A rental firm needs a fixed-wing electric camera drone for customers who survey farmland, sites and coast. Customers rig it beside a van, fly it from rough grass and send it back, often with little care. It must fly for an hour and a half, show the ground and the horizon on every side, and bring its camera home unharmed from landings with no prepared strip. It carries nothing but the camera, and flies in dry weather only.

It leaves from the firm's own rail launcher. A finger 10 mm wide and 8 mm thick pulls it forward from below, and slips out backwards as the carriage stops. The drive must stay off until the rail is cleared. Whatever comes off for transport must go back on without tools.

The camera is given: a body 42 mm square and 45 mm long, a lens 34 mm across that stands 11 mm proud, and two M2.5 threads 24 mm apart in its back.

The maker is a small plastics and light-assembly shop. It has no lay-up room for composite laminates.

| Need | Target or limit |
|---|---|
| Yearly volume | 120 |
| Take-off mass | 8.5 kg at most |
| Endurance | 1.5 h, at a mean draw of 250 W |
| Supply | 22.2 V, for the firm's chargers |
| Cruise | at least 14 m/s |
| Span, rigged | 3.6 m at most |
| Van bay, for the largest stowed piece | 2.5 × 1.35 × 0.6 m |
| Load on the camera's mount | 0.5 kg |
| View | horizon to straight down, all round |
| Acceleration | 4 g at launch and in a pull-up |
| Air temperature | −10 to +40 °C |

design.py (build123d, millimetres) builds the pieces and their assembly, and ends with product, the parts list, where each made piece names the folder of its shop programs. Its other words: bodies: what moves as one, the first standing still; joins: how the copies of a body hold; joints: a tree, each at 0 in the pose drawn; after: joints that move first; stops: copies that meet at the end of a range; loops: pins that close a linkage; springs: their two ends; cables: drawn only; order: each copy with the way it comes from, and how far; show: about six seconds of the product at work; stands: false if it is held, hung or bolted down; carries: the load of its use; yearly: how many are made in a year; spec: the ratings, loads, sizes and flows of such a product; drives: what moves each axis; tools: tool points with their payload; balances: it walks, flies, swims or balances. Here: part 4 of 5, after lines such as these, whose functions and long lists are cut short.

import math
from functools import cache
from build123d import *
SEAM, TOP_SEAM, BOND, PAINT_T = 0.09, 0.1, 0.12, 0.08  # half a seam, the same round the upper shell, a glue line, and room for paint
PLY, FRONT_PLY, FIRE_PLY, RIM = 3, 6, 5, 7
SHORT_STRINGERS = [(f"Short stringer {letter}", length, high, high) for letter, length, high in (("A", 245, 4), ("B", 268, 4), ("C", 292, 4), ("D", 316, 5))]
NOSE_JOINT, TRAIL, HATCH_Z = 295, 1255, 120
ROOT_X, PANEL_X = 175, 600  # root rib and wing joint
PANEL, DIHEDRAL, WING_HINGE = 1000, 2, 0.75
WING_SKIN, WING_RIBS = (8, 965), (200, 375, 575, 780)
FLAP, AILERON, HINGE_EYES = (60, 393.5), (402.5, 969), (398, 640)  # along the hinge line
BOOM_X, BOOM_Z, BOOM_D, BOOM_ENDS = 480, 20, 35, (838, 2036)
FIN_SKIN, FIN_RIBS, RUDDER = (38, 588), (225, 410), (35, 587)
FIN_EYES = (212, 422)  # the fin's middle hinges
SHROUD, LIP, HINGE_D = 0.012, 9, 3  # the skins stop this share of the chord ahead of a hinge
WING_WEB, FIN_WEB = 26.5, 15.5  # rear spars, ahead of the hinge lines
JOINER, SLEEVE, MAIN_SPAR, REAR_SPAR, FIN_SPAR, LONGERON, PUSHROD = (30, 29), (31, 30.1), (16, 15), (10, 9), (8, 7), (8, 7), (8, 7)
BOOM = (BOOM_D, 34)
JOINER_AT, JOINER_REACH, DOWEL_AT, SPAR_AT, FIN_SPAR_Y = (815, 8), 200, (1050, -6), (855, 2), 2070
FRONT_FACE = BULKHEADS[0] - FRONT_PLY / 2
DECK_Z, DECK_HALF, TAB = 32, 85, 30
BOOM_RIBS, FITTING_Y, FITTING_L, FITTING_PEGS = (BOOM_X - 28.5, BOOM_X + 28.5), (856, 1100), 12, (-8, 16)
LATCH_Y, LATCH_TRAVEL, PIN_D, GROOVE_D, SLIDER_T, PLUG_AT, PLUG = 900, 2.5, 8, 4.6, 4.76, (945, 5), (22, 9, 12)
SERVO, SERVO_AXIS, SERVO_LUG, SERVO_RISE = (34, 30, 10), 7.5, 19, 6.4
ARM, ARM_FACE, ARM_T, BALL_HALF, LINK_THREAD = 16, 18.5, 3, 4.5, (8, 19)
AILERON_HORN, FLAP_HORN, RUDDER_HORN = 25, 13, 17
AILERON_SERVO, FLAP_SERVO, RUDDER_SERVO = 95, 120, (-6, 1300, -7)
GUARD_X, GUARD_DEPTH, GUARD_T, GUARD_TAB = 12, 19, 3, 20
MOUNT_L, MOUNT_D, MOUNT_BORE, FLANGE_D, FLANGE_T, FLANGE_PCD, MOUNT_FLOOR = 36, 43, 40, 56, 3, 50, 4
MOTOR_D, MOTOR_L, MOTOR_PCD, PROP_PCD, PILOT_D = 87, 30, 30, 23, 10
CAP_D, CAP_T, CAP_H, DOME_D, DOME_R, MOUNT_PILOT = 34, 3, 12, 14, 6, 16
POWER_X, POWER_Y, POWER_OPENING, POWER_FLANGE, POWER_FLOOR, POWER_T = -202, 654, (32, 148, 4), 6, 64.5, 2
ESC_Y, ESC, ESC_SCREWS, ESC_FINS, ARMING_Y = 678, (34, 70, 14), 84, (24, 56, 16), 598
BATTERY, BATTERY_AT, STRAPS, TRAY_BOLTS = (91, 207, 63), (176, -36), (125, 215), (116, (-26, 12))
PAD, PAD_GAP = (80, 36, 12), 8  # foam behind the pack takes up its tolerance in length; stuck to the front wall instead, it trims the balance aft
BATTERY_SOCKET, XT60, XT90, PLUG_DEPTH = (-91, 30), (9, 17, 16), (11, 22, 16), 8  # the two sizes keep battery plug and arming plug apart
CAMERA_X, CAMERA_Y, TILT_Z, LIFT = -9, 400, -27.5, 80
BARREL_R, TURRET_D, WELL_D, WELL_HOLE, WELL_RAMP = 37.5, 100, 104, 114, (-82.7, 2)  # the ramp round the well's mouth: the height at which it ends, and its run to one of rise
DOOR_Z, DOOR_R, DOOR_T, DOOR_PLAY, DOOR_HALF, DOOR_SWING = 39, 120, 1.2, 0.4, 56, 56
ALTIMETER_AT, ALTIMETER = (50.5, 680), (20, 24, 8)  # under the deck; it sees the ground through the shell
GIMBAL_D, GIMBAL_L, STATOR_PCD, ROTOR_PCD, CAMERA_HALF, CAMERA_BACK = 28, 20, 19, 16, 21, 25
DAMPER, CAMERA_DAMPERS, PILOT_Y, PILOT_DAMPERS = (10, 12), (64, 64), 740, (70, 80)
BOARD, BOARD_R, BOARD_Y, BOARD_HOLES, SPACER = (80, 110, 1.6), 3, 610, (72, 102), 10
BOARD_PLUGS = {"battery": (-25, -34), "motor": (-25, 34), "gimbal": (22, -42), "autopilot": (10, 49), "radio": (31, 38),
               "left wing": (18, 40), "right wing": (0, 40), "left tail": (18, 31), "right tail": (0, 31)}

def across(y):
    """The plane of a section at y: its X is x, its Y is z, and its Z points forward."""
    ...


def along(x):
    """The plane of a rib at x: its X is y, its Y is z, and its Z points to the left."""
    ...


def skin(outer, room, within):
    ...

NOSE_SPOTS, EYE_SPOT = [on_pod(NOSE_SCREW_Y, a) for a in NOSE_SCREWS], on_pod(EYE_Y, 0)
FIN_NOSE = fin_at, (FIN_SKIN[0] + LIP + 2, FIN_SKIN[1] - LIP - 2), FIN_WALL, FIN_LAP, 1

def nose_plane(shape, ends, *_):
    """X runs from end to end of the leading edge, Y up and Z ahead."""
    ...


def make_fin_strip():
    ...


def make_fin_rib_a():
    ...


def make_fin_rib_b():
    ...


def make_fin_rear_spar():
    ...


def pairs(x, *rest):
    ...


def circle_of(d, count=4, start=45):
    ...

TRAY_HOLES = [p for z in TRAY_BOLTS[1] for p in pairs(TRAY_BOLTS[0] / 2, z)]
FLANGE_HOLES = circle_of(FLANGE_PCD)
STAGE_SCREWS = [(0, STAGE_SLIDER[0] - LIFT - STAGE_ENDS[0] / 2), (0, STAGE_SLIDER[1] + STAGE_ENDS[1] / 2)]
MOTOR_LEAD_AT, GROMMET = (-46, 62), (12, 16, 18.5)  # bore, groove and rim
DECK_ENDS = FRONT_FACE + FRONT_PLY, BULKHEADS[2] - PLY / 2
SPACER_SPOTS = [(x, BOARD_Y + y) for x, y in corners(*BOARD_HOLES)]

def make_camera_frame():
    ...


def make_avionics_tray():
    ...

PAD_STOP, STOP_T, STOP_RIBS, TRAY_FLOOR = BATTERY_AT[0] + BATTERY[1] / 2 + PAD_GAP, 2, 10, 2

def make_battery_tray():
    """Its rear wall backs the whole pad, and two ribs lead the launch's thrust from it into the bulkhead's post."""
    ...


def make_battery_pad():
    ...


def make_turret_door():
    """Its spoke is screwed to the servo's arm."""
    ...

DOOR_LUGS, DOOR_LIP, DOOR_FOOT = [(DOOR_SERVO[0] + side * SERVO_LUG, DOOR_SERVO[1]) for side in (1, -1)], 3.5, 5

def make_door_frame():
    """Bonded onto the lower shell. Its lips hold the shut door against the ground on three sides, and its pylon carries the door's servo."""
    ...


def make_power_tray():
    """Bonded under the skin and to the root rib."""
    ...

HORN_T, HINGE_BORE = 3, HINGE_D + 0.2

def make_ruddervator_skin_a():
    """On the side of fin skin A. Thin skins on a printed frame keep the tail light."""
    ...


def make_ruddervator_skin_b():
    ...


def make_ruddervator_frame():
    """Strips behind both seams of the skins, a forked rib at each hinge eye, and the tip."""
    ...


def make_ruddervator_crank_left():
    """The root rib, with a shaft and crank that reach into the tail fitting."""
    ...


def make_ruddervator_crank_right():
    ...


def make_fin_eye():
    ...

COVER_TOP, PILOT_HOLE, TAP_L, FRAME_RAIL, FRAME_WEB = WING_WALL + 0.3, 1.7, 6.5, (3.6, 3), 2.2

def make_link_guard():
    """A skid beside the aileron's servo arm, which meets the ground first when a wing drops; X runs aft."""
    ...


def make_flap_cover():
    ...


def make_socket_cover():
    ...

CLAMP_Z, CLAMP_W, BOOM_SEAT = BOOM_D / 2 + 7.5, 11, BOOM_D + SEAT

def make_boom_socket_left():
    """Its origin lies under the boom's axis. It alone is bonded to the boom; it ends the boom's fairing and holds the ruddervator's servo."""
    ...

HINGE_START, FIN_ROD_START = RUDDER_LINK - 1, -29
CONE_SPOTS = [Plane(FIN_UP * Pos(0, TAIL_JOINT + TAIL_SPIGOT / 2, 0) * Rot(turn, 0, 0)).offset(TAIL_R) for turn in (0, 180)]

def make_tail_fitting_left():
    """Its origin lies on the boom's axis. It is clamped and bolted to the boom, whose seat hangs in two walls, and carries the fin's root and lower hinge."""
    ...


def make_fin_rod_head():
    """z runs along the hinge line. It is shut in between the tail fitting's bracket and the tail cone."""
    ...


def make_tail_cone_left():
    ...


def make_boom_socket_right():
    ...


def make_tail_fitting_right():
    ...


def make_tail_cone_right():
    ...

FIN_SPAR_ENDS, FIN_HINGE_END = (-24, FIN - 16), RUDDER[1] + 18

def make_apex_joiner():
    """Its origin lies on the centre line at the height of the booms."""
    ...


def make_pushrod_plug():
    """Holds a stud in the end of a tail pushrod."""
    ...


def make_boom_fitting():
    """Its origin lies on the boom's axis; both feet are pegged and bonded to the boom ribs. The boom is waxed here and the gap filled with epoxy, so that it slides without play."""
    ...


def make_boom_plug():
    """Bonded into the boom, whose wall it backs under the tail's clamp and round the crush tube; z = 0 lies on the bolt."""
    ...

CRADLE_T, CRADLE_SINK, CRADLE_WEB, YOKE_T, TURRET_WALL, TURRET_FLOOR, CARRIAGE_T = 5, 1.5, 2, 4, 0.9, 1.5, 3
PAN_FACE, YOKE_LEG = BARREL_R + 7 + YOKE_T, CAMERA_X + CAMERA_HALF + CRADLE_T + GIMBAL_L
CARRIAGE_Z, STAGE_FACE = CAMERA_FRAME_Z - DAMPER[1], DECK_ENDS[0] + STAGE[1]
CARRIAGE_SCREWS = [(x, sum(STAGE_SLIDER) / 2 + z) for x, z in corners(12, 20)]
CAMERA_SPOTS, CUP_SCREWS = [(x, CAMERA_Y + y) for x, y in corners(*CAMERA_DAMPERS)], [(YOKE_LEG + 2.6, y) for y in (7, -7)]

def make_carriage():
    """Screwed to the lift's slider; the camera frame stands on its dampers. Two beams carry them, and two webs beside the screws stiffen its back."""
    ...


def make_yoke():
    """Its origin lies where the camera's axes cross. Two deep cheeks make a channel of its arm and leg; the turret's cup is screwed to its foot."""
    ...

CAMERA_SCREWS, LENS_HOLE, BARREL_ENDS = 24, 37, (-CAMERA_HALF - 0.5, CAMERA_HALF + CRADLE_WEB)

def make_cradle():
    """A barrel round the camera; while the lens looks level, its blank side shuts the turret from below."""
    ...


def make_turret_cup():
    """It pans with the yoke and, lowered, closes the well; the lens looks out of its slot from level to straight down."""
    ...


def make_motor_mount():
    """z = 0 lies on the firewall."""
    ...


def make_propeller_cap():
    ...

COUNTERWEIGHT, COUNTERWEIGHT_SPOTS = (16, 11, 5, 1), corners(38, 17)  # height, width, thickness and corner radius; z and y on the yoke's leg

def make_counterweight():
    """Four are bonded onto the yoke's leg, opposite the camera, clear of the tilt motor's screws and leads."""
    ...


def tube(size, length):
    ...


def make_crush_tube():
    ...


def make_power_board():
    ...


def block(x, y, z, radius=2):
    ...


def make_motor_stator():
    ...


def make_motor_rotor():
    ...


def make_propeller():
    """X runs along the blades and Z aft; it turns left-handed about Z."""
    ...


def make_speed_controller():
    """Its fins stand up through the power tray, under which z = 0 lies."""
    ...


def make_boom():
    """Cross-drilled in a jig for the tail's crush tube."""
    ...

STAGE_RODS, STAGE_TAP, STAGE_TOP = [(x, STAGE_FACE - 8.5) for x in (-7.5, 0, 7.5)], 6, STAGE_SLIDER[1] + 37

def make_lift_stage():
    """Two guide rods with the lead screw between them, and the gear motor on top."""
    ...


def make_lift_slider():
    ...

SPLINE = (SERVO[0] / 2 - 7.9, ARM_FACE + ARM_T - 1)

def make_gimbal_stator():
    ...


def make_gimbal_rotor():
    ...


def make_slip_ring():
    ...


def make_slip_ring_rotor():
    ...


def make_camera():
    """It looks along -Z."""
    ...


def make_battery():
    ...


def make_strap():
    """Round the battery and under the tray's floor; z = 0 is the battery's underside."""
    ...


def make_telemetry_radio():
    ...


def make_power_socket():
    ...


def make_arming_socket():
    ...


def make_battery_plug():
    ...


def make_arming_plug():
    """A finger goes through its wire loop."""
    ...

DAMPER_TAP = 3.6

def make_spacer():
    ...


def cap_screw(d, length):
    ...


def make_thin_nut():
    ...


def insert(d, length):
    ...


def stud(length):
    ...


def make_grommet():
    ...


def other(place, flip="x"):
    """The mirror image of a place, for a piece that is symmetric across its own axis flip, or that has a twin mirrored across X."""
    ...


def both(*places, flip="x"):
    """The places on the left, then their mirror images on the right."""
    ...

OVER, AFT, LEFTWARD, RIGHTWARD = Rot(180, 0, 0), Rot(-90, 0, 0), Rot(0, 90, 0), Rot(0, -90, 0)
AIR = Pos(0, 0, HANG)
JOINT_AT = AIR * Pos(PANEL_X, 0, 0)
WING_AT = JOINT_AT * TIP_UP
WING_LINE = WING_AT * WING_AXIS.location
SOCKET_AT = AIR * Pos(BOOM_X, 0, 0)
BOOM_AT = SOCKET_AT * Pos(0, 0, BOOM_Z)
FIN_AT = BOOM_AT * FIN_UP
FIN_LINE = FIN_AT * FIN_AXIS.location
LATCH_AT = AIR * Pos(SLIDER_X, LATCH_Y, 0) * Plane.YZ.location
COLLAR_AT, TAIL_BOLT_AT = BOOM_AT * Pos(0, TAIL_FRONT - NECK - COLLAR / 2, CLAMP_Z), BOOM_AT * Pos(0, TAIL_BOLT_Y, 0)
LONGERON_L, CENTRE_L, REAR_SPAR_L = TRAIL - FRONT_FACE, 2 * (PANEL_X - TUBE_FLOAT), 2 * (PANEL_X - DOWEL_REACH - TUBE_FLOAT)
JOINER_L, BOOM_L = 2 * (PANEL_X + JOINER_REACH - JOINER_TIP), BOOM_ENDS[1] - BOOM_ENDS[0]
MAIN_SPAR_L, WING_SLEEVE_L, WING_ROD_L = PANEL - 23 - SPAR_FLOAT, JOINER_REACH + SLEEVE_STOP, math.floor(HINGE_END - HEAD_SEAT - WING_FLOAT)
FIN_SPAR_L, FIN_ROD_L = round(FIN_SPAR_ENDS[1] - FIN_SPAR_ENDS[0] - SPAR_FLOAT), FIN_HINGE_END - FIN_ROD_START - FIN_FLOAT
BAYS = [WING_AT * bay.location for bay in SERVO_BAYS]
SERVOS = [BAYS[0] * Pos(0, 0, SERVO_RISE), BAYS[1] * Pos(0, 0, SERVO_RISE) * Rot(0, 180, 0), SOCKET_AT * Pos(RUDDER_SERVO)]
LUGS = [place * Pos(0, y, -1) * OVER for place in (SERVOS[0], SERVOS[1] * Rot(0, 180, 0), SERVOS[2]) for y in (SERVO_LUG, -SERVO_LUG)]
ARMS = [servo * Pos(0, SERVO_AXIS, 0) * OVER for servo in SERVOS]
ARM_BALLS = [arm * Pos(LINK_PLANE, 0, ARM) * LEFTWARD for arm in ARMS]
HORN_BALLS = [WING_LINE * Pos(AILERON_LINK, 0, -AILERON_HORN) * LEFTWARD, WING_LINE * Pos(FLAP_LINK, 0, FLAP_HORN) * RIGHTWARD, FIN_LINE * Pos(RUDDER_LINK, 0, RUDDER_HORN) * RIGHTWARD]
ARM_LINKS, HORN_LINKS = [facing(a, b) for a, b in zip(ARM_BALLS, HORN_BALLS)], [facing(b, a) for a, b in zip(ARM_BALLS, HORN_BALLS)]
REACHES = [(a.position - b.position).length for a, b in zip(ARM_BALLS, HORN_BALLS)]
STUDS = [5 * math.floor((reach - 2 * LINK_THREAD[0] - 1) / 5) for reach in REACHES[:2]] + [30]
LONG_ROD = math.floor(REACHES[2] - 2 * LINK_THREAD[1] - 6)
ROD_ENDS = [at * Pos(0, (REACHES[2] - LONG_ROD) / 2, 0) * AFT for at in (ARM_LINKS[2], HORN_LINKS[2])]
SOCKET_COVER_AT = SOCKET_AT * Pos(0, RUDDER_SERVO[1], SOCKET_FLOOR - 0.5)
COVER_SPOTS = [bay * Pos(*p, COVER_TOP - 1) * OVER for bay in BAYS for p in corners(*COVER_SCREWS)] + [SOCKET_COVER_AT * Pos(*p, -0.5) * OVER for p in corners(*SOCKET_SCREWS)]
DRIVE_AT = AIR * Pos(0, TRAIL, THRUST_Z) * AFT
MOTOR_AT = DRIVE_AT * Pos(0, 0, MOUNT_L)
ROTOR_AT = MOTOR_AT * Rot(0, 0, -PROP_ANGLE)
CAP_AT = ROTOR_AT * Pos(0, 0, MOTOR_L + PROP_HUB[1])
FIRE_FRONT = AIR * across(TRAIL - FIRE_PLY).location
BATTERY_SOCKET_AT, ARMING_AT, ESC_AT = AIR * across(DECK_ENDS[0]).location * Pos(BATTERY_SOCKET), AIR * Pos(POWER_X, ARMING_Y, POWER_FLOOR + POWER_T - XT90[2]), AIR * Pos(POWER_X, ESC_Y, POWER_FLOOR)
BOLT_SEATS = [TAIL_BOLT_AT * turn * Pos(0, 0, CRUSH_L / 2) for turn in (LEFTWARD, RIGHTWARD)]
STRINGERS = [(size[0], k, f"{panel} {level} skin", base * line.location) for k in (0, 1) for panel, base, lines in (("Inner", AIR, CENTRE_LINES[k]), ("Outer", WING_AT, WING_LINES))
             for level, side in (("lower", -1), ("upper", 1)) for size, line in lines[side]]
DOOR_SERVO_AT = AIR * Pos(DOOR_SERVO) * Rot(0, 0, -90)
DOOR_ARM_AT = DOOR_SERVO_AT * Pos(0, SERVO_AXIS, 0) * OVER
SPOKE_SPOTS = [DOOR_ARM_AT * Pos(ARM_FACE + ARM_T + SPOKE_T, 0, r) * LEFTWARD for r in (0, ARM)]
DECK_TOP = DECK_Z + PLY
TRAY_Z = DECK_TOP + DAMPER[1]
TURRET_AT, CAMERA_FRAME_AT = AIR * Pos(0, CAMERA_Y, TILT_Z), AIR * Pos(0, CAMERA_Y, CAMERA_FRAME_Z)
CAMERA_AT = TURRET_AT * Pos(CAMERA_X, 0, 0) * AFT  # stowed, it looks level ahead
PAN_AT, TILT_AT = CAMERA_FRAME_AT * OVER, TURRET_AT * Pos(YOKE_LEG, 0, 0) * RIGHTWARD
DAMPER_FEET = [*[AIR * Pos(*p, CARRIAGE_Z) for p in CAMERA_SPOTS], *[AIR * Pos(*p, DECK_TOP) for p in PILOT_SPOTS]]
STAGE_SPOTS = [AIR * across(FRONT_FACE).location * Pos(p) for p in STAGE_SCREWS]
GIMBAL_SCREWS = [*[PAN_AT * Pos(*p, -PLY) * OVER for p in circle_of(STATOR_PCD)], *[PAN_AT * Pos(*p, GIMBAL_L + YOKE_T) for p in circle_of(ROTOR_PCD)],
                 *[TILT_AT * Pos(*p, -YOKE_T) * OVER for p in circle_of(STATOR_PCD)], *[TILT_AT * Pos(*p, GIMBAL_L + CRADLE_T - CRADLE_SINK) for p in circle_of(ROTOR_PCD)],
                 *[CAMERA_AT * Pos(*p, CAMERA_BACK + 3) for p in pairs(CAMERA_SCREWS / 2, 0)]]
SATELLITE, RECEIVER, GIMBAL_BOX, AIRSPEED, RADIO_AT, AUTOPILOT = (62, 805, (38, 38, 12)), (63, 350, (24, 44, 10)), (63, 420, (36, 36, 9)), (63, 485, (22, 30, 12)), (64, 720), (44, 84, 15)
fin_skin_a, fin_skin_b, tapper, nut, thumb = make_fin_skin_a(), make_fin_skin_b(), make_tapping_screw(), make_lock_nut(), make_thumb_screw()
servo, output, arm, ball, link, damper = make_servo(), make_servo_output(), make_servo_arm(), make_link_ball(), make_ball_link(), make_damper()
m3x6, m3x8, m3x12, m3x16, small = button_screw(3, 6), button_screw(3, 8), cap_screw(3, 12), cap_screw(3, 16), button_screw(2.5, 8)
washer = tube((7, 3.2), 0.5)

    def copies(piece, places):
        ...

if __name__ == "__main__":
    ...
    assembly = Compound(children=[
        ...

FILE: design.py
        *copies(make_link_guard(), both(BAYS[0] * along(GUARD_X).location * Pos(0, COVER_TOP - 1), flip="z")),  # Link guard
        *copies(make_flap_cover(), both(BAYS[1] * Pos(0, 0, COVER_TOP - 0.5), flip="z")),  # Flap cover

        *copies(make_boom_fitting(), both(*[BOOM_AT * across(y).location for y in FITTING_Y], flip="z")),  # Boom fitting
        SOCKET_AT * make_boom_socket_left(),  # Boom socket left-1
        other(SOCKET_AT) * make_boom_socket_right(),  # Boom socket right-1
        *copies(make_socket_cover(), both(SOCKET_COVER_AT, flip="z")),  # Socket cover
        *copies(make_boom(), both(BOOM_AT * Pos(0, BOOM_ENDS[0], 0) * AFT)),  # Boom
        *copies(m3x16, both(COLLAR_AT * Pos(CLAMP_W / 2, 0, 0) * LEFTWARD)),  # Clamp screw
        *copies(nut, both(COLLAR_AT * Pos(-CLAMP_W / 2, 0, 0) * RIGHTWARD)),  # Clamp nut
        *copies(make_boom_plug(), both(TAIL_BOLT_AT * AFT)),  # Boom plug
        *copies(make_crush_tube(), both(BOLT_SEATS[0] * OVER)),  # Crush tube
        *copies(washer, both(*BOLT_SEATS)),  # Tail washer
        *copies(cap_screw(3, 50), both(BOLT_SEATS[0] * Pos(0, 0, 0.5))),  # Tail bolt
        *copies(nut, both(BOLT_SEATS[1] * Pos(0, 0, 0.5))),  # Tail nut
        BOOM_AT * make_tail_fitting_left(),  # Tail fitting left-1
        other(BOOM_AT) * make_tail_fitting_right(),  # Tail fitting right-1
        BOOM_AT * make_tail_cone_left(),  # Tail cone left-1
        other(BOOM_AT) * make_tail_cone_right(),  # Tail cone right-1
        *copies(tapper, both(*[BOOM_AT * spot.location for spot in CONE_SPOTS])),  # Cone screw
        AIR * Pos(0, 0, BOOM_Z) * make_apex_joiner(),  # Apex joiner-1
        *copies(fin_skin_a, both(FIN_AT, flip="z")),  # Fin skin A
        *copies(fin_skin_b, both(FIN_AT, flip="z")),  # Fin skin B
        *copies(make_fin_rib_a(), both(FIN_AT * along(FIN_RIBS[0]).location, flip="z")),  # Fin rib A
        *copies(make_fin_rib_b(), both(FIN_AT * along(FIN_RIBS[1]).location, flip="z")),  # Fin rib B
        *copies(tube(FIN_SPAR, FIN_SPAR_L), both(FIN_AT * Pos(FIN_SPAR_ENDS[0], FIN_SPAR_Y, 0) * LEFTWARD)),  # Fin spar
        *copies(make_fin_rear_spar(), both(FIN_LINE * Plane.XZ.offset(FIN_WEB).location, flip="z")),  # Fin rear spar
        *copies(make_fin_strip(), both(FIN_AT * nose_plane(*FIN_NOSE).location, flip="y")),  # Fin strip
        *copies(make_fin_eye(), both(*[FIN_LINE * Pos(s, 0, 0) for s in FIN_EYES])),  # Fin eye
        *copies(tube((HINGE_D, 0), FIN_ROD_L), both(FIN_LINE * Pos(FIN_ROD_START, 0, 0) * LEFTWARD)),  # Fin hinge rod
        *copies(make_fin_rod_head(), both(FIN_LINE * LEFTWARD)),  # Fin rod head
        *copies(make_ruddervator_skin_a(), both(FIN_LINE, flip="z")),  # Ruddervator skin A
        *copies(make_ruddervator_skin_b(), both(FIN_LINE, flip="z")),  # Ruddervator skin B
        *copies(make_ruddervator_frame(), both(FIN_LINE, flip="z")),  # Ruddervator frame
        FIN_LINE * make_ruddervator_crank_left(),  # Ruddervator crank left-1
        other(FIN_LINE) * make_ruddervator_crank_right(),  # Ruddervator crank right-1

        *copies(servo, [*both(*SERVOS, flip="z"), DOOR_SERVO_AT]),  # Servo
        *copies(output, [*both(*ARMS, flip="y"), DOOR_ARM_AT]),  # Servo output
        *copies(arm, [*both(*ARMS, flip="y"), DOOR_ARM_AT]),  # Servo arm
        *copies(m3x6, both(*[at * Pos(ARM_FACE + ARM_T, 0, 0) * LEFTWARD for at in ARMS])),  # Arm screw
        *copies(tapper, [*both(*LUGS), *[AIR * Pos(*p, DOOR_Z + 1) for p in DOOR_LUGS]]),  # Servo screw
        *copies(tapper, both(*COVER_SPOTS)),  # Cover screw
        *copies(ball, both(*ARM_BALLS, *HORN_BALLS)),  # Link ball
        *copies(link, both(*ARM_LINKS, *HORN_LINKS)),  # Ball link
        *copies(make_thin_nut(), both(*[at * Pos(0, LINK_THREAD[1], 0) * AFT for at in (*ARM_LINKS, *HORN_LINKS)])),  # Rod nut
        *copies(m3x12, both(*[at * Pos(0, 0, BALL_HALF) for at in ARM_BALLS])),  # Link screw
        *copies(m3x16, both(*[at * Pos(0, 0, BALL_HALF) for at in HORN_BALLS])),  # Horn screw
        *copies(nut, both(*[at * Pos(0, 0, -BALL_HALF - HORN_T) * OVER for at in HORN_BALLS[::2]])),  # Horn nut
        *copies(insert(3, 6), both(HORN_BALLS[1] * Pos(0, 0, -BALL_HALF))),  # Flap insert
        *copies(stud(STUDS[0]), both(ARM_LINKS[0] * Pos(0, (REACHES[0] + STUDS[0]) / 2, 0) * AFT)),  # Aileron rod
        *copies(stud(STUDS[1]), both(ARM_LINKS[1] * Pos(0, (REACHES[1] + STUDS[1]) / 2, 0) * AFT)),  # Flap rod
        *copies(tube(PUSHROD, LONG_ROD), both(ROD_ENDS[0])),  # Tail pushrod
        *copies(make_pushrod_plug(), both(*[at * OVER for at in ROD_ENDS])),  # Pushrod plug
        *copies(stud(STUDS[2]), both(*[at * Pos(0, LINK_THREAD[0] + 2 + STUDS[2], 0) * AFT for at in (ARM_LINKS[2], HORN_LINKS[2])])),  # Pushrod stud

        DRIVE_AT * make_motor_mount(),  # Motor mount-1
        *copies(m3x16, [DRIVE_AT * Pos(*p, FLANGE_T) for p in FLANGE_HOLES]),  # Mount screw
        *copies(washer, [DRIVE_AT * Pos(*p, -FIRE_PLY) * OVER for p in FLANGE_HOLES]),  # Mount washer
        *copies(nut, [DRIVE_AT * Pos(*p, -FIRE_PLY - 0.5) * OVER for p in FLANGE_HOLES]),  # Mount nut
        MOTOR_AT * make_motor_stator(),  # Motor stator-1
        ROTOR_AT * make_motor_rotor(),  # Motor rotor-1
        *copies(cap_screw(4, 10), [MOTOR_AT * Pos(*p, -MOUNT_FLOOR) * OVER for p in circle_of(MOTOR_PCD)]),  # Motor screw
        ROTOR_AT * Pos(0, 0, MOTOR_L) * make_propeller(),  # Propeller-1
        CAP_AT * make_propeller_cap(),  # Propeller cap-1
        *copies(cap_screw(3, 20), [CAP_AT * Pos(*p, CAP_T) for p in circle_of(PROP_PCD)]),  # Propeller screw
        FIRE_FRONT * Pos(*MOTOR_LEAD_AT, -FIRE_PLY / 2) * make_grommet(),  # Grommet-1
        AIR * make_power_tray(),  # Power tray-1
        ESC_AT * make_speed_controller(),  # Speed controller-1
        *copies(m3x6, [ESC_AT * Pos(0, side * ESC_SCREWS / 2, POWER_T) for side in (1, -1)]),  # Controller screw

        AIR * make_battery_tray(),  # Battery tray-1
        *copies(m3x16, [AIR * across(FRONT_FACE - 4).location * Pos(p) for p in TRAY_HOLES]),  # Tray screw
        *copies(washer, [AIR * across(DECK_ENDS[0]).location * Pos(p) * OVER for p in TRAY_HOLES]),  # Tray washer
        *copies(nut, [AIR * across(DECK_ENDS[0] + 0.5).location * Pos(p) * OVER for p in TRAY_HOLES]),  # Tray nut
        AIR * Pos(0, *BATTERY_AT) * make_battery(),  # Battery-1
        *copies(make_strap(), [AIR * Pos(0, y, BATTERY_AT[1]) for y in STRAPS]),  # Battery strap
        AIR * across(PAD_STOP - PAD[2] / 2).location * Pos(0, BATTERY_AT[1] + PAD[1] / 2) * make_battery_pad(),  # Battery pad-1
        AIR * make_lift_stage(),  # Lift stage-1
        AIR * make_lift_slider(),  # Lift slider-1
        *copies(washer, STAGE_SPOTS),  # Stage washer
        *copies(m3x12, [at * Pos(0, 0, 0.5) for at in STAGE_SPOTS]),  # Stage screw
        AIR * make_carriage(),  # Carriage-1
        *copies(m3x8, [AIR * across(STAGE_FACE + CARRIAGE_T).location * Pos(p) * OVER for p in CARRIAGE_SCREWS]),  # Carriage screw
        *copies(damper, DAMPER_FEET),  # Damper
        *copies(m3x6, [*[at * Pos(0, 0, -PLY) * OVER for at in DAMPER_FEET], *[at * Pos(0, 0, DAMPER[1] + PLY) for at in DAMPER_FEET]]),  # Damper screw
        CAMERA_FRAME_AT * Pos(0, 0, PLY / 2) * make_camera_frame(),  # Camera frame-1
        *copies(make_gimbal_stator(), [PAN_AT, TILT_AT]),  # Gimbal stator
        *copies(make_gimbal_rotor(), [PAN_AT, TILT_AT]),  # Gimbal rotor
        *copies(small, GIMBAL_SCREWS),  # Gimbal screw
        CAMERA_FRAME_AT * make_slip_ring(),  # Slip ring-1
        CAMERA_FRAME_AT * make_slip_ring_rotor(),  # Slip ring rotor-1
        TURRET_AT * make_yoke(),  # Yoke-1
        *copies(make_counterweight(), [TURRET_AT * Pos(YOKE_LEG + YOKE_T, y, z) * LEFTWARD for z, y in COUNTERWEIGHT_SPOTS]),  # Counterweight
        CAMERA_AT * make_cradle(),  # Cradle-1
        CAMERA_AT * make_camera(),  # Camera-1
        TURRET_AT * make_turret_cup(),  # Turret cup-1
        *copies(tapper, [TURRET_AT * Pos(*p, -BARREL_R) * OVER for p in CUP_SCREWS]),  # Cup screw
        AIR * make_door_frame(),  # Door frame-1
        AIR * make_turret_door(),  # Turret door-1
        SPOKE_SPOTS[0] * m3x8,  # Hub screw-1
        SPOKE_SPOTS[1] * m3x6,  # Spoke screw-1
        AIR * Pos(0, PILOT_Y, TRAY_Z + PLY / 2) * make_avionics_tray(),  # Avionics tray-1
        AIR * Pos(0, PILOT_Y, TRAY_Z + PLY) * block(*AUTOPILOT, 4),  # Autopilot-1
        AIR * Pos(0, BOARD_Y, DECK_TOP + SPACER) * make_power_board(),  # Power board-1
        *copies(make_spacer(), [AIR * Pos(*p, DECK_TOP) for p in SPACER_SPOTS]),  # Spacer
        *copies(m3x6, [*[AIR * Pos(*p, DECK_Z) * OVER for p in SPACER_SPOTS], *[AIR * Pos(*p, DECK_TOP + SPACER + BOARD[2]) for p in SPACER_SPOTS]]),  # Board screw
        AIR * Pos(*SATELLITE[:2], DECK_TOP) * block(*SATELLITE[2], 8),  # Satellite receiver-1
        AIR * Pos(*RECEIVER[:2], DECK_TOP) * block(*RECEIVER[2]),  # Control receiver-1
        AIR * Pos(*GIMBAL_BOX[:2], DECK_TOP) * block(*GIMBAL_BOX[2]),  # Gimbal controller-1
        AIR * Pos(*AIRSPEED[:2], DECK_TOP) * block(*AIRSPEED[2]),  # Airspeed sensor-1
        AIR * Pos(*RADIO_AT, DECK_TOP) * make_telemetry_radio(),  # Telemetry radio-1
        AIR * Pos(*ALTIMETER_AT, DECK_Z) * OVER * block(*ALTIMETER),  # Radar altimeter-1
        BATTERY_SOCKET_AT * make_power_socket(),  # Power socket-1
        BATTERY_SOCKET_AT * Pos(0, 0, XT60[2]) * make_battery_plug(),  # Battery plug-1
        ARMING_AT * make_arming_socket(),  # Arming socket-1
        ARMING_AT * Pos(0, 0, XT90[2]) * make_arming_plug(),  # Arming plug-1
    ])


# Pieces

GREY, WHITE, BLACK, CARBON = "#a9adb1 paint", "white plastic", "black plastic", "#1c1d20 plastic"
SIDES = ("left", "right")


def made(material, finish, *names):
    return {name: {"folder": name.lower().replace(" ", "_"), "material": material, "finish": finish} for name in names}


def handed(*names):
    return [f"{name} {side}" for name in names for side in SIDES]


def unit(name, grams, finish=BLACK, material="PA6", threads=(), **more):
    return {"bought": name, "grams": grams, "finish": finish, "material": material, "threads": list(threads), **more}


def tapped(d, spots, z0, z1, male=False):
    return [{"male": male, "d": d, "pitch": {2.5: 0.45, 3: 0.5, 4: 0.7, 5: 0.8}[d], "from": [x, y, z0], "to": [x, y, z1]} for x, y in spots]


def m3(start, end):
    return [{"male": False, "d": 3, "pitch": 0.5, "from": start, "to": end}]


def carbon(size, length, finish=CARBON):
    """1.55 g a cubic centimetre."""
    name = f"carbon fibre tube {size[0]} x {size[1]}" if size[1] else f"carbon fibre rod {size[0]}"
    return unit(f"{name}, {length:.0f} long", round(1.55e-3 * math.pi / 4 * (size[0] ** 2 - size[1] ** 2) * length, 1), finish, "carbon fibre")


MOTOR = "brushless outrunner motor 87 mm, 190 rpm/V, 22.2 V 1200 W, with two ball bearings and index sensor"
SERVO_NAME = "wing servo 34 x 30 x 10, 7.4 V 1 A, 1.0 N m, steel gears with overload clutch, magnetic encoder, plug-in lead"
GIMBAL_MOTOR = "hollow-shaft gimbal motor 28 mm, 12 V 8 W, 0.1 N m, with encoder and bearings"
LIFT_STAGE = f"lead screw stage, {LIFT} mm stroke, 12 V 3 W, 20 N at 40 mm/s, self-locking, with ball bushings and limit switches"
SLIP_RING, BALL_LINK, AXIS = "capsule slip ring 12.4 mm, 12 ways of 2 A", "ball link M3 with its ball", [(0, 0)]

PIECES = {
    **made("ABS", GREY, "Upper shell", "Lower shell", "Hatch", *handed("Nose shell", "Inner upper skin", "Inner lower skin", "Outer upper skin", "Outer lower skin"), "Fin skin A", "Fin skin B"),
    **made("ABS", GREY, "Ruddervator skin A", "Ruddervator skin B", "Aileron cover", "Flap cover", "Socket cover", "Link guard"),
    **made("ABS", WHITE, "Root rib", "Boom rib", "Outer boom rib", "End rib", "Former A", "Former B", "Former C", "Centre web", "Outer centre web", "Pod trailing strip", "Inner trailing strip",
           "Outer trailing strip", "Wing rib A", "Wing rib B", "Wing rib C", "Wing rib D", "Wing rear spar", "Stringer", "Upper stringer", *[size[0] for size in SHORT_STRINGERS],
           "Fin rib A", "Fin rib B", "Fin rear spar", "Fin strip", *handed("Centre strip", "Wing strip")),
    **made("PA12", GREY, "Hatch end", "Belly skid", "Power tray", "Turret door", "Turret cup", "Cradle", "Apex joiner", "Ruddervator frame",
           *handed("Wing root", "Wing tip", "Aileron", "Flap", "Ruddervator crank", "Boom socket", "Tail fitting", "Tail cone")),
    **made("PA12", WHITE, "Nose ring", "Nose spine", "Hatch tongue", "Battery tray", "Latch housing", "Probe block", "Hinge eye", "Flap eye", "Fin eye", "Aileron servo frame", "Flap servo frame", "Yoke", "Carriage",
           "Door frame", "Boom fitting", "Boom plug", "Sleeve bush", "Dowel socket", "Joiner tip", "Pushrod plug", "Wing rod head", "Fin rod head"),
    **made("plywood", "birch", "Front bulkhead", "Middle bulkhead", "Spar bulkhead", "Bumper knee", "Deck", "Coaming", "Hatch frame", "Camera frame", "Avionics tray"),
    **made("plywood", GREY, "Firewall"),
    **made("aluminium 6061-T6", "anodised aluminium", "Crush tube", "Latch slider", "Probe holder"),
    **made("aluminium 6061-T6", "black anodised aluminium", "Motor mount", "Propeller cap"),
    **made("aluminium 7075-T6", "anodised aluminium", "Dowel"),
    **made("stainless steel 303", "stainless steel", "Latch pin"),
    **made("stainless steel 304", "stainless steel", "Latch spring", "Counterweight"),
    **made("foam", "black foam", "Hatch gasket", "Battery pad", "Sleeve stop"),
    **made("FR4", "green", "Power board"),

    "Longeron": carbon(LONGERON, LONGERON_L), "Centre sleeve": carbon(SLEEVE, CENTRE_L), "Centre rear spar": carbon(REAR_SPAR, REAR_SPAR_L), "Joiner": carbon(JOINER, JOINER_L),
    "Main spar": carbon(MAIN_SPAR, MAIN_SPAR_L), "Wing sleeve": carbon(SLEEVE, WING_SLEEVE_L), "Fin spar": carbon(FIN_SPAR, FIN_SPAR_L), "Boom": carbon(BOOM, BOOM_L, GREY),
    "Wing hinge rod": carbon((HINGE_D, 0), WING_ROD_L), "Fin hinge rod": carbon((HINGE_D, 0), FIN_ROD_L), "Tail pushrod": carbon(PUSHROD, LONG_ROD),

    "Motor stator": unit(MOTOR, 160, "black anodised aluminium", "aluminium", tapped(4, circle_of(MOTOR_PCD), 0, 7)),
    "Motor rotor": unit(MOTOR, 110, "black anodised aluminium", "aluminium", tapped(3, circle_of(PROP_PCD), MOTOR_L, MOTOR_L - 6.5)),
    "Propeller": unit("carbon fibre pusher propeller 28 x 12 inch", 95, CARBON, "carbon fibre"),
    "Speed controller": unit("brushless speed controller 22.2 V 60 A with brake, propeller parking and heat sink", 70, "black anodised aluminium", "aluminium", tapped(3, [(0, ESC_SCREWS / 2), (0, -ESC_SCREWS / 2)], 0, -5)),
    "Servo": unit(SERVO_NAME, 26, "red anodised aluminium", "aluminium"),
    "Servo output": unit(SERVO_NAME, 2, "steel", "steel", m3([SPLINE[1], 0, 0], [SPLINE[1] - 6.5, 0, 0])),
    "Servo arm": unit("servo arm, 25-tooth spline, M3 at 16 mm", 1.3, "black anodised aluminium", "aluminium", m3([ARM_FACE, 0, ARM], [ARM_FACE + ARM_T, 0, ARM])),
    "Link ball": unit(BALL_LINK, 1, "brass", "brass"),
    "Ball link": unit(BALL_LINK, 0.5, threads=m3([0, LINK_THREAD[1], 0], [0, LINK_THREAD[0], 0])),
    "Gimbal stator": unit(GIMBAL_MOTOR, 24, "black anodised aluminium", "aluminium", tapped(2.5, circle_of(STATOR_PCD), 0, 6)),
    "Gimbal rotor": unit(GIMBAL_MOTOR, 16, "black anodised aluminium", "aluminium", tapped(2.5, circle_of(ROTOR_PCD), GIMBAL_L, GIMBAL_L - 5.3)),
    "Lift stage": unit(LIFT_STAGE, 60, "black anodised aluminium", "aluminium", [t for x, z in STAGE_SCREWS for t in m3([x, DECK_ENDS[0], z], [x, DECK_ENDS[0] + STAGE_TAP, z])]),
    "Lift slider": unit(LIFT_STAGE, 20, "black anodised aluminium", "aluminium", [t for x, z in CARRIAGE_SCREWS for t in m3([x, STAGE_FACE, z], [x, STAGE_FACE - STAGE_TAP, z])]),
    "Slip ring": unit(SLIP_RING, 4), "Slip ring rotor": unit(SLIP_RING, 2),
    "Camera": unit("daylight zoom camera 12 V 3 W with inertial sensor and recorder", 150, "dark grey paint", "aluminium", tapped(2.5, pairs(CAMERA_SCREWS / 2, 0), CAMERA_BACK, CAMERA_BACK - 6)),
    "Gimbal controller": unit("two-axis gimbal controller 22.2 V 20 W with 12 V output, a driver for the lift and a 7.4 V servo outlet", 18),
    # This pack in the nose brings the centre of gravity to 761 aft, 8% of the mean chord ahead of the neutral point.
    "Battery": unit("lithium polymer battery 6S2P 22.2 V 22 Ah with protection board and thermistor", 2500, "#2a4f9e plastic", "PVC"),
    "Battery strap": unit("hook and loop strap 20 mm", 6, "black fabric", "fabric"),
    "Autopilot": unit("autopilot 5 V 2.5 W with two inertial sensors, barometer and backup input", 45, "#d9731a plastic", "ABS"),
    "Satellite receiver": unit("satellite receiver with compass 5 V 0.5 W", 22, material="ABS"),
    "Control receiver": unit("radio control receiver 5 V 0.5 W", 12, material="ABS"),
    "Telemetry radio": unit("telemetry radio 900 MHz 5 V 4 W with two aerials", 40, material="ABS"),
    "Airspeed sensor": unit("differential pressure sensor 5 V 0.1 W", 8, material="ABS"),
    "Radar altimeter": unit("radar altimeter 60 GHz 5 V 0.5 W, 0.1 to 20 m", 6, material="ABS"),
    "Pitot probe": unit("pitot-static probe 4 mm", 5, "aluminium", "aluminium"),
    "Wing socket": unit("keyed panel socket, 6 ways of 5 A", 4), "Wing plug": unit("keyed panel plug, 6 ways of 5 A", 4),
    "Power socket": unit("XT60 socket 60 A", 4, "yellow plastic"), "Battery plug": unit("XT60 plug 60 A", 4, "yellow plastic"),
    "Arming socket": unit("XT90-S socket 90 A with pre-charge resistor", 8, "yellow plastic"), "Arming plug": unit("XT90 loop plug 90 A", 12, "red plastic"),
    "Damper": unit("rubber bobbin damper 10 x 12, M3 female", 1.6, "black rubber", "rubber", tapped(3, AXIS, 0, DAMPER_TAP) + tapped(3, AXIS, DAMPER[1], DAMPER[1] - DAMPER_TAP)),
    "Spacer": unit("aluminium hexagon spacer M3 x 10", 0.5, "aluminium", "aluminium", tapped(3, AXIS, 0, SPACER)),
    "Grommet": unit("rubber grommet, bore 12, for a 16 mm hole", 1.5, "black rubber", "rubber"),
    "Eye bolt": unit("eye bolt M5", 9, "stainless steel", "stainless steel", tapped(5, AXIS, 0, -8, True)),
    **{name: unit("knurled thumb screw M4 x 10 with locking patch", 3, "black anodised aluminium", "aluminium", tapped(4, AXIS, 0, -10, True)) for name in ("Thumb screw", "Nose screw")},
    "Tee nut": unit("pronged tee nut M4", 1.8, "zinc steel", "steel", tapped(4, AXIS, -5, 1)),
    # Screws in metal threads are set with threadlocker.
    **{name: {"bought": size, "finish": "blackened steel"} for size, names in {
        "ISO7380 M2.5x8": ["Gimbal screw"], "ISO7380 M3x6": ["Arm screw", "Board screw", "Damper screw", "Controller screw", "Spoke screw"], "ISO7380 M3x8": ["Carriage screw", "Hub screw"],
        "ISO4762 M3x12": ["Link screw", "Stage screw"], "ISO4762 M3x16": ["Clamp screw", "Horn screw", "Mount screw", "Tray screw"], "ISO4762 M3x20": ["Propeller screw"],
        "ISO4762 M3x50": ["Tail bolt"], "ISO4762 M4x10": ["Motor screw"]}.items() for name in names},

    **{name: {"bought": size} for size, names in {
        "TAPPING 2.2x6.5": ["Cone screw", "Servo screw", "Cover screw", "Cup screw", "Hinge screw"], "ISO10511 M3": ["Clamp nut", "Tail nut", "Horn nut", "Mount nut", "Tray nut"], "ISO7089 M3": ["Mount washer", "Tray washer", "Stage washer", "Tail washer"],
        "ISO4035 M3": ["Rod nut"], "INSERT M3x6": ["Flap insert"], "INSERT M4x6": ["Nose insert"], "INSERT M5x8": ["Eye insert"], "FOOT 12x6": ["Bumper"],
        f"ROD M3x{STUDS[0]}": ["Aileron rod"], f"ROD M3x{STUDS[1]}": ["Flap rod"], f"ROD M3x{STUDS[2]}": ["Pushrod stud"]}.items() for name in names},
}


def run(name, first, last=None):
    return [f"{name}-{k}" for k in range(first, (last or first) + 1)]


def ones(*names):
    return [f"{name}-1" for name in names]


def put(names, way=None, travel=30, **more):
    step = {"put": [names] if isinstance(names, str) else names, **more}
    return {**step, "from": list(way), "travel": travel} if way is not None else step


def group(name, *moves):
    return {"group": name, "steps": list(moves)}


def joined(how, first, *others):
    return [[first, name, how] for name in others]


ABOVE, BELOW, AHEAD, BEHIND = (0, 0, 1), (0, 0, -1), (0, -1, 0), (0, 1, 0)
SURFACES, THROWS = ("aileron", "flap", "ruddervator"), ([-15, 20], [-35, 0], [-25, 25])
SERVO_RATED, SERVO_STALL, SERVO_SPEED, SERVO_CORES = 0.33, 1.0, 400, ("black", "red", "white")
LEVERAGES = (AILERON_HORN / ARM, 0.68, RUDDER_HORN / ARM)  # the least over each range; the flap's rod crosses from below to above
WING_TRAVEL = JOINER_REACH + 10


def cable(d, colour, leaves, points, arrives, body="airframe", last=None, carried=1):
    """A lead through points, whose heights count from the chord plane. It leaves and arrives along the ways given; last is the body that carries its last points, if that is another."""
    spots = [Vector(p) + AIR.position for p in points]
    ways = [Vector(leaves), *[(b - a) / (b - a).length ** 2 + (c - b) / (c - b).length ** 2 for a, b, c in zip(spots, spots[1:], spots[2:])], Vector(arrives)]
    bodies = [body] * (len(spots) - carried) + [last or body] * carried
    return {"d": d, "finish": f"{colour} rubber", "through": [[b, list(p), list(w.normalized())] for b, p, w in zip(bodies, spots, ways)]}


def ribbon(colours, leaves, points, arrives, *bodies, apart=(0, 0, 1.25)):
    """Cores of 1.2 mm side by side."""
    return [cable(1.2, colour, leaves, [Vector(p) + Vector(apart) * (k - len(colours) / 2 + 0.5) for p in points], arrives, *bodies) for k, colour in enumerate(colours)]


def plug(name, pin=0):
    x, y = BOARD_PLUGS[name]
    return x, BOARD_Y + y + pin, DECK_TOP + SPACER + BOARD[2] + 6


class Side:
    """The left (0) or right (1) half. Its methods take places and ways as they are on the left."""

    def __init__(self, k):
        self.k, self.name, self.out = k, SIDES[k], (1 - 2 * k, 0, 0)
        self.wing, self.latch = f"{self.name} wing", f"{self.name} latch"

    def __call__(self, name, index=0, count=1):
        return f"{name} {self.name}-1" if f"{name} {self.name}" in PIECES else f"{name}-{self.k * count + index + 1}"

    def each(self, name, count):
        return [self(name, index, count) for index in range(count)]

    def flip(self, v):
        return [Vector(v).X * self.out[0], Vector(v).Y, Vector(v).Z]

    def at(self, place):
        return self.flip(place.position)

    def way(self, place, x=0, y=0, z=0):
        return self.flip((place * Pos(x, y, z)).position - place.position)

    def hinge(self, name, on, place, **more):
        """A positive angle turns both halves as mirror images."""
        return {"name": name, "type": "hinge", "on": on, "moves": name, "at": self.at(place), "axis": self.way(place, self.out[0]), **more}

    def rod(self, i):
        middle = [[self("Aileron rod")], [self("Flap rod")], [self("Tail pushrod"), *self.each("Pushrod plug", 2), *self.each("Pushrod stud", 2)]][i]
        return [*[self(name, k, 6) for name in ("Ball link", "Rod nut") for k in (i, i + 3)], *middle]

    def surface(self, i):
        ruddervator = ("Ruddervator skin A", "Ruddervator skin B", "Ruddervator crank", "Ruddervator frame")
        return [*map(self, (("Aileron",), ("Flap",), ruddervator)[i])]

    def servo_frames(self):
        return [self("Aileron servo frame"), self("Flap servo frame")]

    def wing_eyes(self):
        return [self("Flap eye"), *self.each("Hinge eye", 2)]

    def horn_nut(self, i):
        return self("Flap insert") if i == 1 else self("Horn nut", i // 2, 2)

    def wing_frame(self):
        return [*map(self, ("Wing rib A", "Wing rib B", "Wing rib C", "Wing rib D", "Wing root", "Wing tip", "Wing rear spar"))]

    def stringers(self, skin):
        """The copies under one skin, each with its place."""
        names = [row[0] for row in STRINGERS]
        return {f"{name}-{names[:i + 1].count(name)}": place for i, (name, k, under, place) in enumerate(STRINGERS) if (k, under) == (self.k, skin)}

    def bodies(self):
        wing = [*self.wing_frame(), *map(self, ("Outer upper skin", "Outer lower skin", "Main spar", "Wing sleeve", "Sleeve stop", "Latch pin", "Dowel", "Wing plug", "Wing hinge rod", "Wing rod head", "Hinge screw", "Aileron cover", "Flap cover")),
                self("Link guard"), self("Wing strip"), *self.stringers("Outer lower skin"), *self.stringers("Outer upper skin"), *self.wing_eyes(), *self.servo_frames(), *self.each("Servo", 3)[:2], *self.each("Servo screw", 6)[:4], *self.each("Cover screw", 12)[:8]]
        found = {self.wing: wing, self.latch: [self("Latch slider")]}
        for i, surface in enumerate(SURFACES):
            found[f"{self.name} {surface}"] = [*self.surface(i), self("Link ball", i + 3, 6), self("Horn screw", i, 3), self.horn_nut(i)]
            found[f"{self.name} {surface} arm"] = [*[self(name, i, 3) for name in ("Servo output", "Servo arm", "Arm screw", "Link screw")], self("Link ball", i, 6)]
            found[f"{self.name} {surface} rod"] = self.rod(i)
        return found

    def joints(self):
        found = [{"name": self.latch, "type": "slide", "on": "airframe", "moves": self.latch, "at": self.at(LATCH_AT), "axis": ABOVE, "range": [0, LATCH_TRAVEL]},
                 {"name": self.wing, "type": "slide", "on": "airframe", "moves": self.wing, "at": self.at(JOINT_AT * Pos(0, *JOINER_AT)), "axis": self.out, "range": [0, WING_TRAVEL],
                  "comes_out": True, "after": {self.latch: LATCH_TRAVEL}, "holds_by": [self("Latch slider"), self("Latch pin")]}]
        for i, (surface, line) in enumerate(zip(SURFACES, (WING_LINE * Pos(HINGE_EYES[1], 0, 0), WING_LINE * Pos(FLAP[0] + 1, 0, 0), FIN_LINE * Pos(RUDDER[0] + 1, 0, 0)))):
            name, on = f"{self.name} {surface}", self.wing if i < 2 else "airframe"
            found += [self.hinge(name, on, line, range=THROWS[i]), self.hinge(f"{name} arm", on, ARMS[i] * Pos(SERVO[0] / 2 - 4, 0, 0)),
                      {"name": f"{name} rod", "type": "ball", "on": f"{name} arm", "moves": f"{name} rod", "at": self.at(ARM_BALLS[i]), "axis": self.way(ARM_BALLS[i], z=1)}]
        return found

    def loops(self):
        return [{"between": [f"{self.name} {surface} rod", f"{self.name} {surface}"], "type": "ball", "at": self.at(ball), "axis": self.way(ball, z=1)} for surface, ball in zip(SURFACES, HORN_BALLS)]

    def drives(self):
        """The horn's length over the arm's gears the aileron's and ruddervator's servos down, and the flap's up."""
        return [{"joint": f"{self.name} {surface}", "by": [self("Servo", i, 3), self("Servo output", i, 3)], "rated": round(SERVO_RATED * LEVERAGES[i], 2), "peak": round(SERVO_STALL * LEVERAGES[i], 2),
                 "speed": round(SERVO_SPEED * ARM / horn)} for i, (surface, horn) in enumerate(zip(SURFACES, (AILERON_HORN, FLAP_HORN, RUDDER_HORN)))]

    def joins(self):
        ribs, fin_ribs, frame = [*map(self, ("Root rib", "Former A", "Former B", "Boom rib", "Outer boom rib", "Former C", "End rib"))], [*map(self, ("Fin rib A", "Fin rib B"))], self.wing_frame()
        closers = [*map(self, ("Centre web", "Outer centre web", "Centre strip", "Inner trailing strip", "Outer trailing strip", "Boom socket"))]
        glue = [(self("Longeron"), *BULKHEAD_COPIES, "Deck-1"), (self("Root rib"), *BULKHEAD_COPIES[1:3], "Centre sleeve-1", "Centre rear spar-1"), (closers[0], *ribs[:4]), (closers[1], *ribs[4:]),
                *[(self(name), *ribs, *closers, *self.stringers(name)) for name in ("Inner upper skin", "Inner lower skin")], (self("Pod trailing strip"), "Upper shell-1", "Lower shell-1"),
                (self("End rib"), *map(self, ("Latch housing", "Wing socket", "Dowel socket", "Sleeve bush"))), *[(fitting, *ribs[3:5]) for fitting in self.each("Boom fitting", 2)],
                (self("Boom"), self("Boom socket"), self("Boom plug")), ("Joiner-1", self("Joiner tip")), *[(self(f"{panel} hinge rod"), self(f"{panel} rod head")) for panel in ("Wing", "Fin")],
                *[(self(name), *frame, *self.servo_frames(), self("Wing strip"), *self.stringers(name)) for name in ("Outer lower skin", "Outer upper skin")],
                (self("Wing rear spar"), *frame[:4], *self.wing_eyes()), (self("Wing sleeve"), self("Sleeve stop")), (self("Aileron cover"), self("Link guard")),
                (self("Wing root"), *map(self, ("Main spar", "Wing sleeve", "Latch pin", "Dowel", "Wing plug"))), self.surface(2), self.surface(2)[1:],
                *[(self(name), *fin_ribs, self("Fin strip"), self("Tail fitting"), "Apex joiner-1") for name in ("Fin skin A", "Fin skin B")], (self("Fin spar"), self("Tail fitting")),
                (self("Fin rear spar"), *fin_ribs, self("Fin skin A"), self("Fin skin B"), *self.each("Fin eye", 2)),
                *[(self("Pushrod plug", k, 2), self("Tail pushrod"), self("Pushrod stud", k, 2)) for k in (0, 1)],
                (self("Bumper"), "Lower shell-1"), (self("Bumper knee"), "Firewall-1", "Lower shell-1"), (self("Nose shell"), "Nose spine-1"), (self("Outer upper skin"), self("Outer lower skin")), (self("Fin skin A"), self("Fin skin B")),
                (self("Inner upper skin"), self("Inner lower skin"), "Upper shell-1"), (self("Inner lower skin"), "Lower shell-1")]
        return [*[pair for row in glue for pair in joined("glue", *row)], [self("Boom"), self("Tail fitting"), "clamp"], [self("Tee nut"), "Firewall-1", "press"], [self("Flap insert"), self("Flap"), "press"]]

    def rib_steps(self):
        """The boom goes into its fittings on the bench, and lines them up; a jig holds both booms at their spacing while the ribs' glue cures."""
        inboard, latch = self.flip((-1, 0, 0)), [put(self("Latch housing")), *[put(self(name), self.out, 20) for name in ("Latch slider", "Latch spring", "End rib", "Wing socket")]]
        boom = [put(self("Boom fitting", 1, 2)), put(self("Boom"), BEHIND, 290), put(self("Boom fitting", 0, 2), AHEAD), put(self("Boom plug"), BEHIND, 110), put(self("Boom rib"), inboard),
                put(self("Outer boom rib"), self.out), *([] if self.k else [put("Probe block-1", inboard)])]
        return [put([self("Former A"), self("Former B")], self.out, 350), group(f"{self.name} boom rib", *boom), put(f"@{self.name} boom rib", self.out, 190), put(self("Former C"), self.out, 60),
                group(f"{self.name} end rib", *latch, put([self("Dowel socket"), self("Sleeve bush")], inboard, 50)), put(f"@{self.name} end rib", self.out, 50),
                put([self("Centre web"), self("Outer centre web")], BEHIND)]

    def servo_steps(self, i):
        """A servo with its arm and the arm's screw, put together on the bench and screwed in from below."""
        name, spline, below = f"{self.name} {SURFACES[i]} servo", self.way(ARMS[i], 1), self.way(LUGS[2 * i], z=1)
        return [group(name, put([self("Servo", i, 3), self("Servo output", i, 3)]), put(self("Servo arm", i, 3), spline), put(self("Arm screw", i, 3), spline)),
                put(f"@{name}", below, 50), put(self.each("Servo screw", 6)[2 * i:2 * i + 2], below)]

    def rod_steps(self, i, path):
        name, (arm_link, horn_link, arm_nut, horn_nut, *middle) = f"{self.name} {SURFACES[i]} rod", self.rod(i)
        forward, aft, horn = self.way(ARM_LINKS[i], y=-1), self.way(ARM_LINKS[i], y=1), self.way(HORN_BALLS[i], z=1)
        studs = [put(end, way, 40) for end, way in zip(middle[1:], (forward, aft) * 2)]
        nut = [] if i == 1 else [put(self.horn_nut(i), self.way(HORN_BALLS[i], z=-1), 6)]
        return [group(name, put(middle[0]), *studs, put(arm_nut, forward), put(horn_nut, aft), put([arm_link, self("Link ball", i, 6)], forward), put([horn_link, self("Link ball", i + 3, 6)], aft)),
                put(f"@{name}", path=path), put(self("Link screw", i, 3), self.way(ARMS[i], 1), 14), put(self("Horn screw", i, 3), horn, 18), *nut]

    def cover_steps(self, i, name):
        below = self.way(LUGS[2 * i], z=1)
        return [put(self(name), below), put(self.each("Cover screw", 12)[4 * i:4 * i + 4], below)]

    def stringer_steps(self, skin):
        return [put(name, self.way(place, y=-1), 15) for name, place in self.stringers(skin).items()]

    def hinge_steps(self, panel, line, travel):
        name, way = f"{self.name} {panel.lower()} hinge rod", self.way(line, -1)
        return [group(name, put(self(f"{panel} hinge rod")), put(self(f"{panel} rod head"), way)), put(f"@{name}", way, travel)]

    def wing_steps(self):
        out, inboard, up, down, aft = self.way(WING_AT, 1), self.way(WING_AT, -1), self.way(WING_AT, z=1), self.way(WING_AT, z=-1), self.way(WING_LINE, y=1)
        root = [put(self("Wing root")), put(self("Latch pin"), self.out, 50), put(self("Dowel"), self.flip((-1, 0, 0))), put(self("Wing plug"), self.flip((-1, 0, 0)))]
        flap = [put(self("Flap")), put(self("Flap insert"), self.way(WING_LINE, -1))]
        return group(self.wing, put(self("Main spar")), put(self.wing_frame()[:4], out, PANEL), put(self("Wing rear spar"), BEHIND), put(self.wing_eyes(), aft),
                     group(f"{self.name} root", *root), put(f"@{self.name} root", inboard, 100), put(self("Wing sleeve"), self.flip((-1, 0, 0)), WING_SLEEVE_L + 10),
                     put(self("Sleeve stop"), self.out, 20), put(self("Wing tip"), out, 50), *self.stringer_steps("Outer lower skin"), put(self("Outer lower skin"), down, 60), put(self("Wing strip"), up, 70),
                     *[put(frame, self.way(bay, z=1), 70) for frame, bay in zip(self.servo_frames(), BAYS)], put(self("Aileron"), aft, 60),
                     group(f"{self.name} flap", *flap), put(f"@{self.name} flap", aft, 60), *self.hinge_steps("Wing", WING_LINE, PANEL),
                     put(self("Hinge screw"), self.way(WING_LINE, -1)), *self.servo_steps(0), *self.servo_steps(1), *self.cover_steps(0, "Aileron cover"),
                     put(self("Link guard"), self.way(BAYS[0], z=-1)), *self.rod_steps(0, [self.way(WING_AT, z=-40)]),
                     *self.rod_steps(1, [self.way(ARM_LINKS[1], y=-40), self.way(WING_AT, z=80)]), *self.cover_steps(1, "Flap cover"), *self.stringer_steps("Outer upper skin"), put(self("Outer upper skin"), up, 70))

    def fin_steps(self):
        down, ahead, face = self.way(FIN_AT, -1), [0, -200, 0], self.way(FIN_AT, z=self.out[0])
        skin_a, skin_b, *ribs = self.surface(2)
        return [put(self("Fin spar"), down), put([self("Fin rib A"), self("Fin rib B")], down, 450), put(self("Fin rear spar"), BEHIND), put(self.each("Fin eye", 2), self.way(FIN_LINE, y=1)), put(self("Tail fitting"), down, 90),
                *[put(self(name), path=[self.way(FIN_AT, z=16 * side * self.out[0]), ahead]) for name, side in (("Fin skin A", 1), ("Fin strip", -1), ("Fin skin B", -1))],
                group(f"{self.name} ruddervator", put(skin_b), *[put(name, face) for name in (*ribs, skin_a)]), put(f"@{self.name} ruddervator", self.way(FIN_LINE, y=1), 40),
                *self.hinge_steps("Fin", FIN_LINE, 640)]

    def skin_steps(self):
        return [*self.stringer_steps("Inner lower skin"), put(self("Inner lower skin"), BELOW, 80), put(self("Centre strip"), ABOVE, 100), put([self("Inner trailing strip"), self("Outer trailing strip")], ABOVE),
                *self.stringer_steps("Inner upper skin"), put(self("Inner upper skin"), ABOVE, 100)]

    def boom_steps(self):
        return [put(self("Boom socket"), BEHIND, BOOM_ENDS[1] - TRAIL + 30), *self.servo_steps(2), *self.cover_steps(2, "Socket cover")]

    def tail_steps(self):
        inboard = self.flip((-1, 0, 0))
        bolts = [put(self("Crush tube"), self.out, 60), put(self("Tail washer", 0, 2), self.out), put(self("Tail bolt"), self.out, 60), put(self("Tail washer", 1, 2), inboard), put(self("Tail nut"), inboard),
                 put(self("Clamp screw"), self.out, 60), put(self("Clamp nut"), inboard)]
        return [*bolts, *self.rod_steps(2, [self.flip((1.5, 0, -1.3)), self.way(ARM_LINKS[2], y=-260), [0, 0, -60]]), put(self("Tail cone"), BEHIND, 70),
                *[put(self("Cone screw", i, 2), self.way(spot.location, z=1)) for i, spot in enumerate(CONE_SPOTS)]]

    def cables(self):
        x, y, z = PANEL_X - SEAM - PLUG[2], *PLUG_AT
        loom = [(36, 690, 80), (42, 770, 74), (55, 840, 62), (110, 915, 26), (ROOT_X, 945, 6), (300, 950, 2), (BOOM_RIBS[0], 953, -6), (BOOM_RIBS[1], 952, -6), (550, y + 1, z - 2), (x, y, z)]
        tail = [(30, 690, 88), (36, 770, 82), (46, 840, 72), (105, 1050, 20), (ROOT_X, 1098, 2), (400, 1126, 2.5), (BOOM_RIBS[0], 1136, 2.5), (474, 1160, -4), (BOOM_X + 4, 1220, -7),
                (BOOM_X + 4, RUDDER_SERVO[1] - SERVO[1] / 2, RUDDER_SERVO[2])]
        found = [cable(3.5, "black", ABOVE, [plug(f"{self.name} wing"), *map(self.flip, loom)], self.out),
                 *ribbon(SERVO_CORES, ABOVE, [plug(f"{self.name} tail"), *map(self.flip, tail)], BEHIND, apart=self.flip((1, -0.75, 0)))]
        for i, way in enumerate(([(60, 930, 6), (WING_RIBS[0], 924, 6), (WING_RIBS[1], 888, 5), (WING_RIBS[2], 880, 4)], [(40, 938, 0)])):
            places = [JOINT_AT * Pos(SEAM + PLUG[2], y + 12 * i - 6, z), *[WING_AT * Pos(p) for p in way], *[SERVOS[i] * Pos(-11, -SERVO[1] / 2 - ahead, 0) for ahead in (16, 0)]]
            found += ribbon(SERVO_CORES, self.out, [self.at(AIR.inverse() * p) for p in places], self.way(SERVOS[i], y=1), self.wing)
        return found


BULKHEAD_COPIES = ones("Front bulkhead", "Middle bulkhead", "Spar bulkhead", "Firewall")
DECK_CASES = ones("Satellite receiver", "Control receiver", "Gimbal controller", "Airspeed sensor", "Telemetry radio")
HALVES = Side(0), Side(1)


def of_halves(method, *args):
    return [item for half in HALVES for item in method(half, *args)]


ORDER = [
    put("Deck-1"), put("Middle bulkhead-1", AHEAD, 230), put("Front bulkhead-1", AHEAD), put("Spar bulkhead-1", BEHIND), put(run("Longeron", 1, 2), BEHIND, 540), put("Firewall-1", BEHIND),
    put(run("Bumper knee", 1, 2), AHEAD), put(run("Tee nut", 1, 2), AHEAD), put("Grommet-1", BEHIND),
    put("Motor mount-1", BEHIND), put(run("Mount screw", 1, 4), BEHIND), put(run("Mount washer", 1, 4), AHEAD), put(run("Mount nut", 1, 4), AHEAD),
    put(ones("Motor stator", "Motor rotor"), BEHIND), put(run("Motor screw", 1, 4), AHEAD, 60),
    put(run("Damper", 5, 8), ABOVE), put(run("Damper screw", 5, 8), BELOW), put(run("Spacer", 1, 4), ABOVE), put(run("Board screw", 1, 4), BELOW),
    group("turret", put(ones("Lift stage", "Lift slider")), put("Carriage-1", BEHIND), put(run("Carriage screw", 1, 4), BEHIND, 12), put(run("Damper", 1, 4), ABOVE), put(run("Damper screw", 1, 4), BELOW),
          group("pan drive", put("Camera frame-1"), put(ones("Gimbal stator", "Gimbal rotor"), BELOW), put(run("Gimbal screw", 1, 4), ABOVE), put(ones("Slip ring", "Slip ring rotor"), ABOVE)),
          put("@pan drive", ABOVE, 70), put(run("Damper screw", 9, 12), ABOVE), put("Yoke-1", BELOW), put(run("Gimbal screw", 5, 8), BELOW),
          group("tilt drive", put("Cradle-1"), put(["Gimbal stator-2", "Gimbal rotor-2"], (1, 0, 0)), put(run("Gimbal screw", 13, 16), (-1, 0, 0), 55), put("Camera-1", (-1, 0, 0), 60), put(run("Gimbal screw", 17, 18), BEHIND)),
          put("@tilt drive", (-1, 0, 0), 90), put(run("Gimbal screw", 9, 12), (1, 0, 0)), put(run("Counterweight", 1, 4), (1, 0, 0)), put("Turret cup-1", BELOW, 80), put(run("Cup screw", 1, 2), BELOW)),
    put("@turret", BELOW, 160), put(run("Stage washer", 1, 2), AHEAD), put(run("Stage screw", 1, 2), AHEAD),
    put("Avionics tray-1", ABOVE), put(run("Damper screw", 13, 16), ABOVE), put("Autopilot-1", ABOVE), put("Power board-1", ABOVE), put(run("Board screw", 5, 8), ABOVE),
    put(DECK_CASES, ABOVE, 120), put("Radar altimeter-1", BELOW), put("Power socket-1", AHEAD), put("Coaming-1", ABOVE, 60),
    put("Battery tray-1", AHEAD), put(run("Tray screw", 1, 4), AHEAD), put(run("Tray washer", 1, 4), BEHIND, 12), put(run("Tray nut", 1, 4), BEHIND, 12), put("Battery pad-1", ABOVE, 60),
    *[put(half("Root rib"), half.out) for half in HALVES], put(ones("Centre sleeve", "Centre rear spar"), (1, 0, 0), 800), *of_halves(Side.rib_steps),
    group("power tray", put("Power tray-1"), put("Speed controller-1", BELOW), put(run("Controller screw", 1, 2), ABOVE), put("Arming socket-1", BELOW)), put("@power tray", ABOVE, 60),
    group("nose ring", put("Nose ring-1"), *[put(f"Nose insert-{k + 1}", spot.z_dir) for k, spot in enumerate(NOSE_SPOTS)]), put("@nose ring", AHEAD, 260),
    *of_halves(Side.skin_steps),
    group("belly", put("Lower shell-1"), put("Belly skid-1", BELOW, 70), put(run("Bumper", 1, 2), BELOW),
          group("door", put("Door frame-1"), put(["Servo-7", "Servo output-7"], ABOVE), put(run("Servo screw", 13, 14), ABOVE), put("Servo arm-7", AHEAD), put("Turret door-1", BELOW, 140), put(ones("Hub screw", "Spoke screw"), AHEAD)),
          put("@door", ABOVE, 100)),
    put("@belly", BELOW, 140), put(run("Pod trailing strip", 1, 2), ABOVE), put("Upper shell-1", ABOVE, 140),
    *of_halves(Side.boom_steps), put("Probe holder-1", AHEAD, 70), put("Pitot probe-1", AHEAD, 50),
    group("tail", put("Apex joiner-1"), *of_halves(Side.fin_steps)), put("@tail", BEHIND, 100), *of_halves(Side.tail_steps),
    group("joiner", put("Joiner-1"), *[put(half("Joiner tip"), half.out) for half in HALVES]), put("@joiner", (1, 0, 0), JOINER_L),
    *[step for half in HALVES for step in (half.wing_steps(), put(f"@{half.wing}", half.out, WING_TRAVEL, aside={half("Latch slider"): [0, 0, LATCH_TRAVEL]}))],
